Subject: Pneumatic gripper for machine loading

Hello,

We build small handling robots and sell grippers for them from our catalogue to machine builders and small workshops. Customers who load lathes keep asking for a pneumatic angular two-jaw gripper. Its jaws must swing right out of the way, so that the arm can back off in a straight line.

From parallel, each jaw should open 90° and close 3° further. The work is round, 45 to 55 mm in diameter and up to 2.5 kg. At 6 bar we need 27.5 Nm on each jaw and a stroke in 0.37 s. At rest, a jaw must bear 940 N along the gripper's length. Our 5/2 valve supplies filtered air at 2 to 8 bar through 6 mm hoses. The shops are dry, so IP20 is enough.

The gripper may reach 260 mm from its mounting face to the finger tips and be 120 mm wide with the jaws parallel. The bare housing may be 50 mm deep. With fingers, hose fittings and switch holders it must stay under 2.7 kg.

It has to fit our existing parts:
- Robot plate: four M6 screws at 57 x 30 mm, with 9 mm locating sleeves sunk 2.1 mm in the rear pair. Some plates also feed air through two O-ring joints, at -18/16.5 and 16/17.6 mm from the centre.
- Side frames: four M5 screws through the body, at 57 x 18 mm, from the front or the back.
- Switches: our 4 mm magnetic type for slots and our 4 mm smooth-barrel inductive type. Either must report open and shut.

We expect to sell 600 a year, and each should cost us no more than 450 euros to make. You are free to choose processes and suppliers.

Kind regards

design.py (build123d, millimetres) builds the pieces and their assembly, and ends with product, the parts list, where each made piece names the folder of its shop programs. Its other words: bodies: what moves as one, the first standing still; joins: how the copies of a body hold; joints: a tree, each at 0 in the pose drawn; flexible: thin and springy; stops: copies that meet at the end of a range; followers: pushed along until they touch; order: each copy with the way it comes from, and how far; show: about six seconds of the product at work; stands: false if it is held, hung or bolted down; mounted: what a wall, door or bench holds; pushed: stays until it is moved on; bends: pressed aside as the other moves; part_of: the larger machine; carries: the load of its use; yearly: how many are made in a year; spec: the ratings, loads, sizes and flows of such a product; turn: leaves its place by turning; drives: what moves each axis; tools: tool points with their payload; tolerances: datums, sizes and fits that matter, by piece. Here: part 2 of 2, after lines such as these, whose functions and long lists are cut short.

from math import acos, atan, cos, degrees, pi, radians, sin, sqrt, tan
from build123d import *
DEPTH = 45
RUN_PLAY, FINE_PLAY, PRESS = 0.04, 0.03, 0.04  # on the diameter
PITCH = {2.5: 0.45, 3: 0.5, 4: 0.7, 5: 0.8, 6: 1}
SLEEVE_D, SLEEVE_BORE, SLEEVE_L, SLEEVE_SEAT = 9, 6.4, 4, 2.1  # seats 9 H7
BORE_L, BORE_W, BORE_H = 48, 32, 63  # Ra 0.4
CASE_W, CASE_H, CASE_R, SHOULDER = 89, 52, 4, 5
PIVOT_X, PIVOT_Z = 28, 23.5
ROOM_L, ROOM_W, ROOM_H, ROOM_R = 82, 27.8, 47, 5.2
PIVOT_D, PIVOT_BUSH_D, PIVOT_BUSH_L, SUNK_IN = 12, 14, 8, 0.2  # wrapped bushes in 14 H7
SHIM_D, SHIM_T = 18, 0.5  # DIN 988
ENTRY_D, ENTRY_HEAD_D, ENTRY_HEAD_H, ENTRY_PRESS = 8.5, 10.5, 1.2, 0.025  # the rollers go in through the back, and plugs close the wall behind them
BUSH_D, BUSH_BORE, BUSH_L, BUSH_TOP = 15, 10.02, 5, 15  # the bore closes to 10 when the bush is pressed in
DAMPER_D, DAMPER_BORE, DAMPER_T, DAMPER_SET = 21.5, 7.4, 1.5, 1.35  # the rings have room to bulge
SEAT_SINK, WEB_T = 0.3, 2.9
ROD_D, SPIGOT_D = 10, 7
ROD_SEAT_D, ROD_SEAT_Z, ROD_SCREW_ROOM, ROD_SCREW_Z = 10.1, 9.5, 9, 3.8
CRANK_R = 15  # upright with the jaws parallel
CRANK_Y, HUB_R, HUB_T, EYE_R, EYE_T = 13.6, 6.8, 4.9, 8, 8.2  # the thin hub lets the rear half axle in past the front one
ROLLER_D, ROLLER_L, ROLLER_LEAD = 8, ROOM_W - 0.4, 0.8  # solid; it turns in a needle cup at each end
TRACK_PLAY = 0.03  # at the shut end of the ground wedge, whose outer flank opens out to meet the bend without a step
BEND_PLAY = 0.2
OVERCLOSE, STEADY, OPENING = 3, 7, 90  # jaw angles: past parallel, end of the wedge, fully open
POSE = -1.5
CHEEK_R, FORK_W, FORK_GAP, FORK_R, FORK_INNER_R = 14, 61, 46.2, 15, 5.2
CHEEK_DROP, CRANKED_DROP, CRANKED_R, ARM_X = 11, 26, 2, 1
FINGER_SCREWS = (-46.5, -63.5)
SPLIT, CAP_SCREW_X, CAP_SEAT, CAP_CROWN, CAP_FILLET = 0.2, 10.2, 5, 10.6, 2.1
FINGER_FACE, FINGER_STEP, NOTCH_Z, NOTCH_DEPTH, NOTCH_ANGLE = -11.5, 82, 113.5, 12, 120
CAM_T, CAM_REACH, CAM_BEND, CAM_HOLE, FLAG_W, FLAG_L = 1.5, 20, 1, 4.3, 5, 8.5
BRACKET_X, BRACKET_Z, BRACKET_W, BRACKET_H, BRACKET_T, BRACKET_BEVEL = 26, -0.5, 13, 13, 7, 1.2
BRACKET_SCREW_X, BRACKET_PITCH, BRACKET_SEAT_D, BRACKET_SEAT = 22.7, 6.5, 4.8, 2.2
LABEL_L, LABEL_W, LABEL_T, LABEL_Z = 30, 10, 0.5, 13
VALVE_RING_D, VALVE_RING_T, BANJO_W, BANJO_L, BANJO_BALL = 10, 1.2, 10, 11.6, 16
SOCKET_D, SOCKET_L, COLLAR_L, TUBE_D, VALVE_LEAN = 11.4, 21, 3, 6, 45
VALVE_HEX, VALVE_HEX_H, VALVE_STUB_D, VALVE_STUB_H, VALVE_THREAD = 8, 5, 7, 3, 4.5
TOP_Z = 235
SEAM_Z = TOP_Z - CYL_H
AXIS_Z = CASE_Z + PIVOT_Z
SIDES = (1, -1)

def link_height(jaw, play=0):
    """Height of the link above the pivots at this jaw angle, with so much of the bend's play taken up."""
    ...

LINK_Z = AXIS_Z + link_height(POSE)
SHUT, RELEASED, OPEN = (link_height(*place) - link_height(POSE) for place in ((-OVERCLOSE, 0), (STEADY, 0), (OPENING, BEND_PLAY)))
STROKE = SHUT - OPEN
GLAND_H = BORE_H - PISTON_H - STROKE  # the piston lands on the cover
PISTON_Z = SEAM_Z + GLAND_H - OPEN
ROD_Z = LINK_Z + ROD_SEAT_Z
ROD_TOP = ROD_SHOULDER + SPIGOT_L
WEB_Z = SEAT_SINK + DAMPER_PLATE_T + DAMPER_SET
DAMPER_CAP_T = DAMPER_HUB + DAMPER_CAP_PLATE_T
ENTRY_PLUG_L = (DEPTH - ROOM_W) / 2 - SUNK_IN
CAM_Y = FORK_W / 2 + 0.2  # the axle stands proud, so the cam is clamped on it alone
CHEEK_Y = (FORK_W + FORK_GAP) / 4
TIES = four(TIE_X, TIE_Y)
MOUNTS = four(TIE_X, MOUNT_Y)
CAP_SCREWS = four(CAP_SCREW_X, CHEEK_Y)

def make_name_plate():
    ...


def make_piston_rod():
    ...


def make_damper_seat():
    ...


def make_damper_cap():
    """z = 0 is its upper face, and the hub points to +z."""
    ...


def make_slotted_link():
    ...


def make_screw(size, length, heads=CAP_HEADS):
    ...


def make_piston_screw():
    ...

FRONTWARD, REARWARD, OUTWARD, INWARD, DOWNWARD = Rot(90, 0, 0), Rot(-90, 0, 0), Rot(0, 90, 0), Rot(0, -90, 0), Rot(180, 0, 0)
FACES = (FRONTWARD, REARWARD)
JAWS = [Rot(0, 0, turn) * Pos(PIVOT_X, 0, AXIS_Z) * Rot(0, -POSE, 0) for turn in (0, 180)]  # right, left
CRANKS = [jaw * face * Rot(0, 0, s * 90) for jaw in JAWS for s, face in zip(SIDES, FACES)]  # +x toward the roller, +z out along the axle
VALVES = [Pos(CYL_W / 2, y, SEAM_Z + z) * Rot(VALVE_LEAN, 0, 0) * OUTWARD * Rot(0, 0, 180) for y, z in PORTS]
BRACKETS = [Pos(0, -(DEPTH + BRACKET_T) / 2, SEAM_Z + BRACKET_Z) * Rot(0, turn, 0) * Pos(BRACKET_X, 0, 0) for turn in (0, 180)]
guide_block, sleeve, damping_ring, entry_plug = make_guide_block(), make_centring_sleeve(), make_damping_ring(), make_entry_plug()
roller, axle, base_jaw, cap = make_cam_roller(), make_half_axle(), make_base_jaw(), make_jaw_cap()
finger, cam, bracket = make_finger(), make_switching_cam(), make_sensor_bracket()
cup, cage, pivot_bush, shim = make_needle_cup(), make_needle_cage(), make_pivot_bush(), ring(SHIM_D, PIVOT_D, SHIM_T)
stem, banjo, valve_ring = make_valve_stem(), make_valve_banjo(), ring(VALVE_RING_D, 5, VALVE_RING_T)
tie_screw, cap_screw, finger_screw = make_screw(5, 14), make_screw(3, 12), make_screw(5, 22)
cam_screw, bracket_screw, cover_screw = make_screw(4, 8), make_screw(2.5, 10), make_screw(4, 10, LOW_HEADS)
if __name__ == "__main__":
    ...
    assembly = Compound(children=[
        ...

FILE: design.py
        Pos(0, 0, PISTON_Z + SEAT_SINK) * make_damper_seat(),  # Damper seat-1
        *[Pos(0, 0, PISTON_Z + z - (DAMPER_T - DAMPER_SET) / 2) * damping_ring for z in (WEB_Z - DAMPER_SET, WEB_Z + WEB_T)],  # Damping ring
        Pos(0, 0, ROD_Z + ROD_TOP + DAMPER_CAP_T) * DOWNWARD * make_damper_cap(),  # Damper cap-1
        Pos(0, 0, ROD_Z + ROD_TOP + DAMPER_CAP_T) * make_piston_screw(),  # Piston screw-1
        Pos(0, 0, ROD_Z) * make_piston_rod(),  # Piston rod-1
        Pos(0, 0, LINK_Z) * make_slotted_link(),  # Slotted link-1
        Pos(0, 0, LINK_Z + ROD_SCREW_Z) * DOWNWARD * make_screw(5, 14),  # Rod screw-1
        *[crank * Pos(CRANK_R, 0, -ROLLER_L / 2) * roller for crank in CRANKS[::2]],  # Cam roller
        *[crank * Pos(0, 0, CRANK_Y) * axle for crank in CRANKS],  # Half axle
        *[crank * Pos(CRANK_R, 0, CRANK_Y - EYE_T / 2) * cup for crank in CRANKS],  # Needle cup
        *[crank * Pos(CRANK_R, 0, CRANK_Y - EYE_T / 2) * cage for crank in CRANKS],  # Needle cage
        *[crank * Pos(0, 0, DEPTH / 2 - SUNK_IN - PIVOT_BUSH_L) * pivot_bush for crank in CRANKS],  # Pivot bush
        *[jaw * face * Pos(0, 0, FORK_GAP / 2 - SHIM_T) * shim for jaw in JAWS for face in FACES],  # Thrust shim
        *[jaw * base_jaw for jaw in JAWS],  # Base jaw
        *[jaw * Pos(0, -s * CHEEK_Y, 0) * cap for jaw in JAWS for s in SIDES],  # Jaw cap
        *[jaw * Pos(x, y, CAP_SEAT) * cap_screw for jaw in JAWS for x, y in CAP_SCREWS],  # Cap screw
        *[jaw * finger for jaw in JAWS],  # Finger
        *[jaw * Pos(ARM_X, 0, z) * INWARD * finger_screw for jaw in JAWS for z in FINGER_SCREWS],  # Finger screw
        *[jaw * Pos(CHEEK_R - SLEEVE_SEAT, 0, z) * OUTWARD * sleeve for jaw in JAWS for z in FINGER_SCREWS],  # Centring sleeve
        *[Pos(x, y, TOP_Z - SLEEVE_SEAT) * sleeve for x, y in MOUNTS[:2]],  # Centring sleeve
        JAWS[0] * FRONTWARD * Pos(0, 0, CAM_Y) * Rot(0, 0, 90 - POSE) * cam,  # Switching cam-1
        JAWS[1] * REARWARD * Pos(0, 0, CAM_Y) * cam,  # Switching cam-2
        *[jaw * face * Pos(0, 0, CAM_Y + CAM_T) * cam_screw for jaw, face in zip(JAWS, FACES)],  # Cam screw
        *[place * bracket for place in BRACKETS],  # Sensor bracket
        *[place * Pos(BRACKET_SCREW_X - BRACKET_X, BRACKET_SEAT - BRACKET_T / 2, s * BRACKET_PITCH / 2) * FRONTWARD * bracket_screw for place in BRACKETS for s in SIDES],  # Bracket screw
        *[place * stem for place in VALVES],  # Throttle stem
        *[place * banjo for place in VALVES],  # Throttle banjo
        *[place * valve_ring for place in VALVES],  # Throttle sealing ring
        Pos(0, -DEPTH / 2, SEAM_Z + LABEL_Z) * FRONTWARD * make_name_plate(),  # Name plate-1
    ])


def copies(name, *numbers):
    return [f"{name}-{n}" for n in numbers]


def of_jaw(jaw, name, each=1):
    """The copies of a piece on jaw 0 (right) or 1 (left)."""
    return copies(name, *range(jaw * each + 1, (jaw + 1) * each + 1))


def way(place, direction):
    """A direction of a placed piece, in the product's frame."""
    return list((place * Pos(direction)).position - place.position)


def put(names, source, travel):
    return {"put": [names] if isinstance(names, str) else names, "from": list(source), "travel": travel}


def made(folder, material, finish, **more):
    return {"folder": folder, "material": material, "finish": finish, **more}


def male(size, length):
    return [{"male": True, "d": size, "pitch": PITCH[size], "from": [0, 0, 0], "to": [0, 0, -length]}]


ABOVE, BELOW, FRONT, REAR, RIGHT = (0, 0, 1), (0, 0, -1), (0, -1, 0), (0, 1, 0), (1, 0, 0)
HANDS = ("right", "left")
JAW_PIECES = {"Base jaw": 1, "Jaw cap": 2, "Cap screw": 4, "Half axle": 2, "Cam roller": 1, "Needle cup": 2, "Needle cage": 2, "Thrust shim": 2,
              "Finger": 1, "Finger screw": 2, "Centring sleeve": 2, "Switching cam": 1, "Cam screw": 1}
AXLE_WAY = CAM_Y - ROOM_W / 2 + 0.2  # a half axle is pushed so far from the room into its bush
PAST_SHUT, PAST_OPEN = (degrees(play / CRANK_R) for play in (TRACK_PLAY, link_height(OPENING) - link_height(OPENING, BEND_PLAY)))  # into pads and buffers
RING_AREA = (BORE_L - BORE_W) * BORE_W + pi / 4 * (BORE_W**2 - ROD_D**2)
RATED_BAR, MOST_BAR, STROKE_TIME = 6, 8, 0.37
SEAL_DRAG = 30  # N, estimated
PULL, MOST_PULL = (RING_AREA * bar / 10 - SEAL_DRAG for bar in (RATED_BAR, MOST_BAR))
NOTCHES = [list((jaw * Pos(FINGER_FACE + NOTCH_DEPTH, 0, -NOTCH_Z)).position) for jaw in JAWS]
INLETS = [list((valve * Pos(SOCKET_L, 0, VALVE_RING_T + BANJO_L / 2)).position) for valve in VALVES]
HARD_COAT = "#b3a484 anodised aluminium"
NEEDLE_BEARING = "drawn cup needle bearing HK0808, 8 x 12 x 8"
THROTTLE = "banjo one-way throttle valve M5, push-in for 6 mm tube, 10 bar"

# Supply: air at 2 to 8 bar from a 5/2 valve outside; the upper port opens, the lower one closes.
# There is nothing electric in the gripper: jaw switches, all cables and the hoses belong to the machine.
# The non-return valve and the pressure switch for the closing line come in the box and have no shape here.
product = {
    "name": "Pneumatic two-jaw radial gripper",
    "yearly": 600,
    "pieces": {
        "Cylinder": made("cylinder", "aluminium 7075-T6", HARD_COAT),
        "Gear case": made("gear_case", "aluminium 7075-T6", HARD_COAT),
        "Cover plate": made("cover_plate", "steel C45", "zinc steel"),
        "Guide block": made("guide_block", "alloy steel 42CrMo4", "blackened steel"),
        "Entry plug": made("entry_plug", "stainless steel 303", "stainless steel"),
        "Cylinder cover": made("cylinder_cover", "aluminium 7075-T6", "aluminium"),
        "Rod bush": made("rod_bush", "phosphor bronze", "bronze"),
        "Piston": made("piston", "aluminium 7075-T6", "aluminium"),
        "Piston seal": made("piston_seal", "rubber NBR", "black rubber"),  # 70 Shore A
        "Piston rod": made("piston_rod", "alloy steel 42CrMo4", "ground steel"),
        "Damper seat": made("damper_seat", "alloy steel 42CrMo4", "blackened steel"),
        "Damper cap": made("damper_cap", "alloy steel 42CrMo4", "blackened steel"),
        "Damping ring": made("damping_ring", "rubber NBR", "black rubber"),
        "Piston bumper": made("piston_bumper", "rubber NBR", "black rubber"),  # 90 Shore A
        "Crank buffer": made("crank_buffer", "rubber NBR", "black rubber"),  # 90 Shore A
        "Crank pad": made("crank_pad", "rubber NBR", "black rubber"),  # 90 Shore A
        "Slotted link": made("slotted_link", "tool steel O1", "ground steel"),
        "Cam roller": made("cam_roller", "bearing steel 100Cr6", "ground steel"),
        "Half axle": made("half_axle", "alloy steel 42CrMo4", "ground steel"),
        "Base jaw": made("base_jaw", "alloy steel 42CrMo4", "blackened steel"),
        "Jaw cap": made("jaw_cap", "alloy steel 42CrMo4", "blackened steel"),
        "Finger": made("finger", "aluminium 7075-T6", "#e8e9ec anodised aluminium"),
        "Centring sleeve": made("centring_sleeve", "stainless steel 303", "stainless steel"),
        "Switching cam": made("switching_cam", "steel DC01", "zinc steel"),
        "Sensor bracket": made("sensor_bracket", "acetal (POM)", "#3c3c3c plastic"),
        "Name plate": made("name_plate", "PC", "#173d66 plastic"),
        "Needle cup": {"bought": NEEDLE_BEARING, "material": "case-hardened sheet steel", "finish": "bright steel", "grams": 1.49},
        "Needle cage": {"bought": NEEDLE_BEARING, "material": "bearing steel 100Cr6 needles in a steel cage", "finish": "bright steel", "grams": 1.22},
        "Pivot bush": {"bought": "wrapped composite bush 12 x 14 x 8", "material": "mild steel strip with sintered bronze and PTFE lining", "finish": "tin-plated steel", "grams": 2.45},
        "Thrust shim": {"bought": "shim ring 12 x 18 x 0.5, steel, DIN 988", "material": "steel strip, cold rolled", "finish": "steel", "grams": 0.555},
        "Dowel": {"bought": "ISO2338 3x8"},
        "Magnet": {"bought": "MAGNET 4x3"},
        "Guide band": {"bought": "piston guide strip 2.5 x 1.55, ISO 10766, cut to length", "material": "PTFE", "finish": "dark grey plastic", "grams": 1, "flexible": True},
        "Cover seal": {"bought": "O-ring 40 x 1.5, NBR 70", "material": "rubber NBR", "finish": "black rubber", "grams": 0.3},
        "Spigot seal": {"bought": "ORING 7x1"},
        "Rod seal": {"bought": "pneumatic rod seal 10 x 14 x 2.8, polyurethane u-cup, 10 bar", "material": "polyurethane rubber 90 shore a", "finish": "blue rubber", "grams": 0.2},
        "Throttle stem": {"bought": THROTTLE, "material": "brass", "finish": "chrome", "grams": 6, "threads": male(5, VALVE_THREAD)},
        "Throttle banjo": {"bought": THROTTLE, "material": "brass", "finish": "chrome", "grams": 18},
        "Throttle sealing ring": {"bought": THROTTLE, "material": "PA6", "finish": "black plastic", "grams": 0.1},
        "Port plug": {"bought": "ISO4026 M4x4"},
        "Feed ball": {"bought": "BALL 3"},
        "Rod screw": {"bought": "ISO4762 M5x14", "finish": "zinc steel"},
        "Tie screw": {"bought": "ISO4762 M5x14", "finish": "zinc steel"},
        "Cap screw": {"bought": "ISO4762 M3x12", "finish": "zinc steel"},  # class 10.9
        "Finger screw": {"bought": "ISO4762 M5x22", "finish": "blackened steel"},
        "Cam screw": {"bought": "ISO4762 M4x8", "finish": "zinc steel"},
        "Bracket screw": {"bought": "ISO4762 M2.5x10", "finish": "zinc steel"},
        "Piston screw": {"bought": "ISO10642 M4x12"},
        "Cover screw": {"bought": "low-head socket screw DIN 7984 M4x10, 8.8", "material": "steel", "finish": "zinc steel", "grams": 1.7, "threads": male(4, 10)},
        "Grease screw": {"bought": "low-head socket screw DIN 7984 M5x8, 8.8", "material": "steel", "finish": "zinc steel", "grams": 2.6, "threads": male(5, 8)},
    },
    # Rollers, cages and shims also turn on their own, and the piston floats a tenth or two between its damping rings; each is listed with what carries it
    "bodies": {
        "housing": ["Cylinder-1", "Gear case-1"],
        "piston": ["Piston-1", "Piston seal-1", "Guide band-1", "Spigot seal-1", "Damper seat-1", "Damper cap-1", "Piston screw-1", "Piston rod-1", "Slotted link-1", "Rod screw-1",
                   *copies("Magnet", 1, 2), *copies("Damping ring", 1, 2), *copies("Piston bumper", 1, 2, 3, 4)],
        **{f"{hand} jaw": [copy for name, each in JAW_PIECES.items() for copy in of_jaw(j, name, each)] for j, hand in enumerate(HANDS)},
    },
    "joins": [
        # bushes, dowels and cups are also shut in at both ends, so none depends on its press alone
        *[[piece, "Gear case-1", "press"] for piece in copies("Pivot bush", 1, 2, 3, 4) + copies("Dowel", 1, 2)],
        *[[f"Needle cup-{n}", f"Half axle-{n}", "press"] for n in (1, 2, 3, 4)],
        *[[plug, "Gear case-1", "press"] for plug in copies("Entry plug", 1, 2)],
        ["Rod bush-1", "Cylinder cover-1", "press"],
        *[[ball, "Cylinder-1", "press"] for ball in copies("Feed ball", 1, 2)],
        *[[sleeve, "Cylinder-1", "rests"] for sleeve in copies("Centring sleeve", 5, 6)],  # until the machine's plate shuts them in
        *[[piece, "Piston-1", "glue"] for piece in copies("Magnet", 1, 2) + copies("Piston bumper", 1, 2, 3, 4)],
        *[[f"Crank buffer-{n + 1}", f"Guide block-{n // 2 + 1}", "glue"] for n in range(4)],
        *[[pad, "Gear case-1", "glue"] for pad in copies("Crank pad", 1, 2)],
        ["Name plate-1", "Cylinder-1", "glue"],
        *[[plug, "Cylinder-1", "glue"] for plug in copies("Port plug", 1, 2)],
        ["Piston screw-1", "Piston rod-1", "glue"],
    ],
    "joints": [
        {"name": "piston", "type": "slide", "on": "housing", "moves": "piston", "at": [0, 0, PISTON_Z], "axis": ABOVE, "range": [OPEN, SHUT]},
        *[{"name": f"{hand} jaw", "type": "hinge", "on": "housing", "moves": f"{hand} jaw", "at": [s * PIVOT_X, 0, AXIS_Z], "axis": [0, -s, 0],
           "range": [-OVERCLOSE - PAST_SHUT - POSE, OPENING + PAST_OPEN - POSE]} for s, hand in zip(SIDES, HANDS)],
    ],
    "stops": [
        {"joint": "piston", "at": SHUT, "between": ["Piston-1", "Cylinder-1"]},
        {"joint": "piston", "at": OPEN, "between": ["Piston-1", "Cylinder cover-1"]},
    ],
    "followers": [{"joint": f"{hand} jaw", "between": [f"Cam roller-{j + 1}", "Slotted link-1"], "pushed": True} for j, hand in enumerate(HANDS)],
    "bends": [
        *[[f"Crank buffer-{buffer}", f"Half axle-{axle}"] for buffer, axle in ((4, 1), (1, 2), (2, 3), (3, 4))],
        *[[f"Crank pad-{j + 1}", axle] for j in (0, 1) for axle in of_jaw(j, "Half axle", 2)],
        *[[bumper, "Cylinder-1"] for bumper in copies("Piston bumper", 1, 2)],
        *[[bumper, "Cylinder cover-1"] for bumper in copies("Piston bumper", 3, 4)],
    ],
    "drives": [{"joint": "piston", "by": ["Cylinder-1", "Piston-1"], "rated": round(PULL), "peak": round(MOST_PULL), "speed": round(STROKE / STROKE_TIME)}],
    "tools": [{"on": "Finger-1", "at": [0, 0, AXIS_Z - NOTCH_Z], "payload_kg": 2.5}],
    "order": [
        {"put": ["Gear case-1"]},
        put(copies("Pivot bush", 1, 4), FRONT, 20),
        put(copies("Pivot bush", 2, 3), REAR, 20),
        put(copies("Dowel", 1, 2), ABOVE, 15),
        *[{"put": [f"Crank pad-{j + 1}"], "path": [[-s * 10, 0, 0], [0, 0, -CASE_H]]} for j, s in enumerate(SIDES)],
        *[{"group": f"crank {n + 1}", "steps": [
            {"put": [f"Half axle-{n + 1}"]},
            put([f"Needle cup-{n + 1}", f"Needle cage-{n + 1}"], way(crank, ABOVE), 30),
        ]} for n, crank in enumerate(CRANKS)],
        *[{"put": [f"@crank {n}"], "path": [[0, AXLE_WAY, 0], [0, 0, -CASE_H]]} for n in (1, 4)],
        # the rear ones go in eye down and are then swung up against their pads
        *[{"put": [f"@crank {n}"], "turn": {"at": [s * PIVOT_X, 0, AXIS_Z], "axis": [0, -s, 0], "angle": 170},
           "path": [[0, -AXLE_WAY, 0], [0, 0, -CASE_H]]} for n, s in zip((2, 3), SIDES)],
        {"group": "drive", "steps": [
            {"put": ["Slotted link-1"]},
            put("Piston rod-1", ABOVE, 25),
            put("Rod screw-1", BELOW, 30),
        ]},
        put("@drive", BELOW, 125),
        put(copies("Cam roller", 1, 2), REAR, 45),  # pads hold the eyes in line with the open holes
        put(copies("Entry plug", 1, 2), REAR, 15),
        put(copies("Thrust shim", 1, 4), FRONT, 20),
        put(copies("Thrust shim", 2, 3), REAR, 20),
        {"group": "cover", "steps": [
            {"put": ["Cover plate-1"]},
            put("Guide block-1", REAR, 20),  # each with its toe against the ribs
            put("Guide block-2", FRONT, 20),
            put(copies("Cover screw", 5, 6, 7, 8), BELOW, 20),  # tightened once the guides stand in their bays
            put(copies("Crank buffer", 1, 2, 3, 4), ABOVE, 45),
            put("Grease screw-1", BELOW, 15),
        ]},
        put("@cover", BELOW, 60),
        put(copies("Cover screw", 1, 2, 3, 4), BELOW, 20),
        *[step for j, jaw in enumerate(JAWS) for step in (
            put(of_jaw(j, "Base jaw"), way(jaw, BELOW), 45),
            put(of_jaw(j, "Jaw cap", 2), way(jaw, ABOVE), 35),
            put(of_jaw(j, "Cap screw", 4), way(jaw, ABOVE), 40),
        )],
        {"group": "cylinder cover", "steps": [
            {"put": ["Cylinder cover-1"]},
            put("Rod seal-1", BELOW, 25),
            put("Rod bush-1", BELOW, 25),
            put("Cover seal-1", ABOVE, 15),
        ]},
        put("@cylinder cover", ABOVE, 70),
        put("Damper seat-1", ABOVE, 15),
        put("Damping ring-1", ABOVE, 15),
        {"group": "piston", "steps": [
            {"put": ["Piston-1"]},
            put(copies("Magnet", 1, 2), ABOVE, 10),
            put("Spigot seal-1", ABOVE, 15),
            put("Piston seal-1", ABOVE, 15),
            put("Guide band-1", BELOW, 15),
            put(copies("Piston bumper", 1, 2), ABOVE, 10),
            put(copies("Piston bumper", 3, 4), BELOW, 10),
        ]},
        put("@piston", ABOVE, 20),
        put("Damping ring-2", ABOVE, 15),
        put("Damper cap-1", ABOVE, 15),
        put("Piston screw-1", ABOVE, 20),
        put("Cylinder-1", ABOVE, 75),
        *[{"put": [f"Tie screw-{n + 1}"], "path": [[0, 0, 15], [0, y, 0]]} for n, (x, y) in enumerate(TIES)],
        put(copies("Port plug", 1, 2), ABOVE, 15),
        put(copies("Feed ball", 1, 2), REAR, 15),
        put(copies("Centring sleeve", 5, 6), ABOVE, 10),
        *[put([f"Throttle {part}-{n}" for part in ("stem", "banjo", "sealing ring")], RIGHT, 25) for n in (1, 2)],
        put("Name plate-1", FRONT, 15),
        put(copies("Sensor bracket", 1, 2), FRONT, 15),
        put(copies("Bracket screw", 1, 2, 3, 4), FRONT, 20),
        put(copies("Switching cam", 1, 2), FRONT, 15),
        put(copies("Cam screw", 1, 2), FRONT, 15),
        *[step for j, jaw in enumerate(JAWS) for step in (
            put(of_jaw(j, "Centring sleeve", 2), way(jaw, RIGHT), 15),
            put(of_jaw(j, "Finger"), way(jaw, RIGHT), 35),
            put(of_jaw(j, "Finger screw", 2), way(jaw, (-1, 0, 0)), 25),
        )],
    ],
    "show": [
        {"move": {"piston": RELEASED}, "seconds": 0.6, "steady": True},
        {"move": {"piston": OPEN}, "seconds": 2.6, "steady": True},
        {"move": {"piston": RELEASED}, "seconds": 2.6, "steady": True},
        {"move": {"piston": 0}, "seconds": 0.6, "steady": True},
    ],
    "tolerances": {  # only their press holds the rod bush against the air on the rod seal, and the entry plugs against the rollers
        "Cylinder cover": {"features": [{"at": [0, 0, BUSH_TOP - 1], "d": BUSH_D, "size": "H7"}]},
        "Rod bush": {"features": [{"at": [0, 0, BUSH_L / 2], "d": BUSH_D + PRESS, "size": [0, 0.012]}]},
        "Entry plug": {"features": [{"at": [0, 0, ENTRY_PLUG_L / 2], "d": ENTRY_D + ENTRY_PRESS, "size": [0, 0.01]}]},
    },
    "carries": [{"on": ["Finger-1", "Finger-2"], "newtons": 25}],
    "stands": False,
    "mounted": ["Cylinder-1"],
    "part_of": "handling robot",
    "spec": {
        "grams": 2440,
        "ip": 20,
        "mates": [["Cylinder-1", "M6"]],
        "work": [{"drive": "piston", "by": "fluid", "out": f"{hand} jaw", "travel": OVERCLOSE + OPENING, "newtons": 27500, "rated": round(PULL / 2)} for hand in HANDS],
        "loads": [
            {"in": "Cylinder-1", "bar": MOST_BAR},
            *[{"joint": f"{hand} jaw", "newton_metres": 27.5} for hand in HANDS],
            {"on": "Finger-1", "newtons": round(27500 / NOTCH_Z), "way": RIGHT, "at": NOTCHES[0]},
            {"on": "Base jaw-1", "newtons": 940, "way": BELOW},
        ],
        "flows": [
            {"of": "air", "bar": RATED_BAR, "in": INLETS[0], "out": [0, 14, SEAM_Z + BORE_H - 1], "bore": 0.8},
            {"of": "air", "bar": RATED_BAR, "in": INLETS[1], "out": [0, 12, SEAM_Z + GLAND_H + 5], "bore": 0.8},
        ],
    },
}
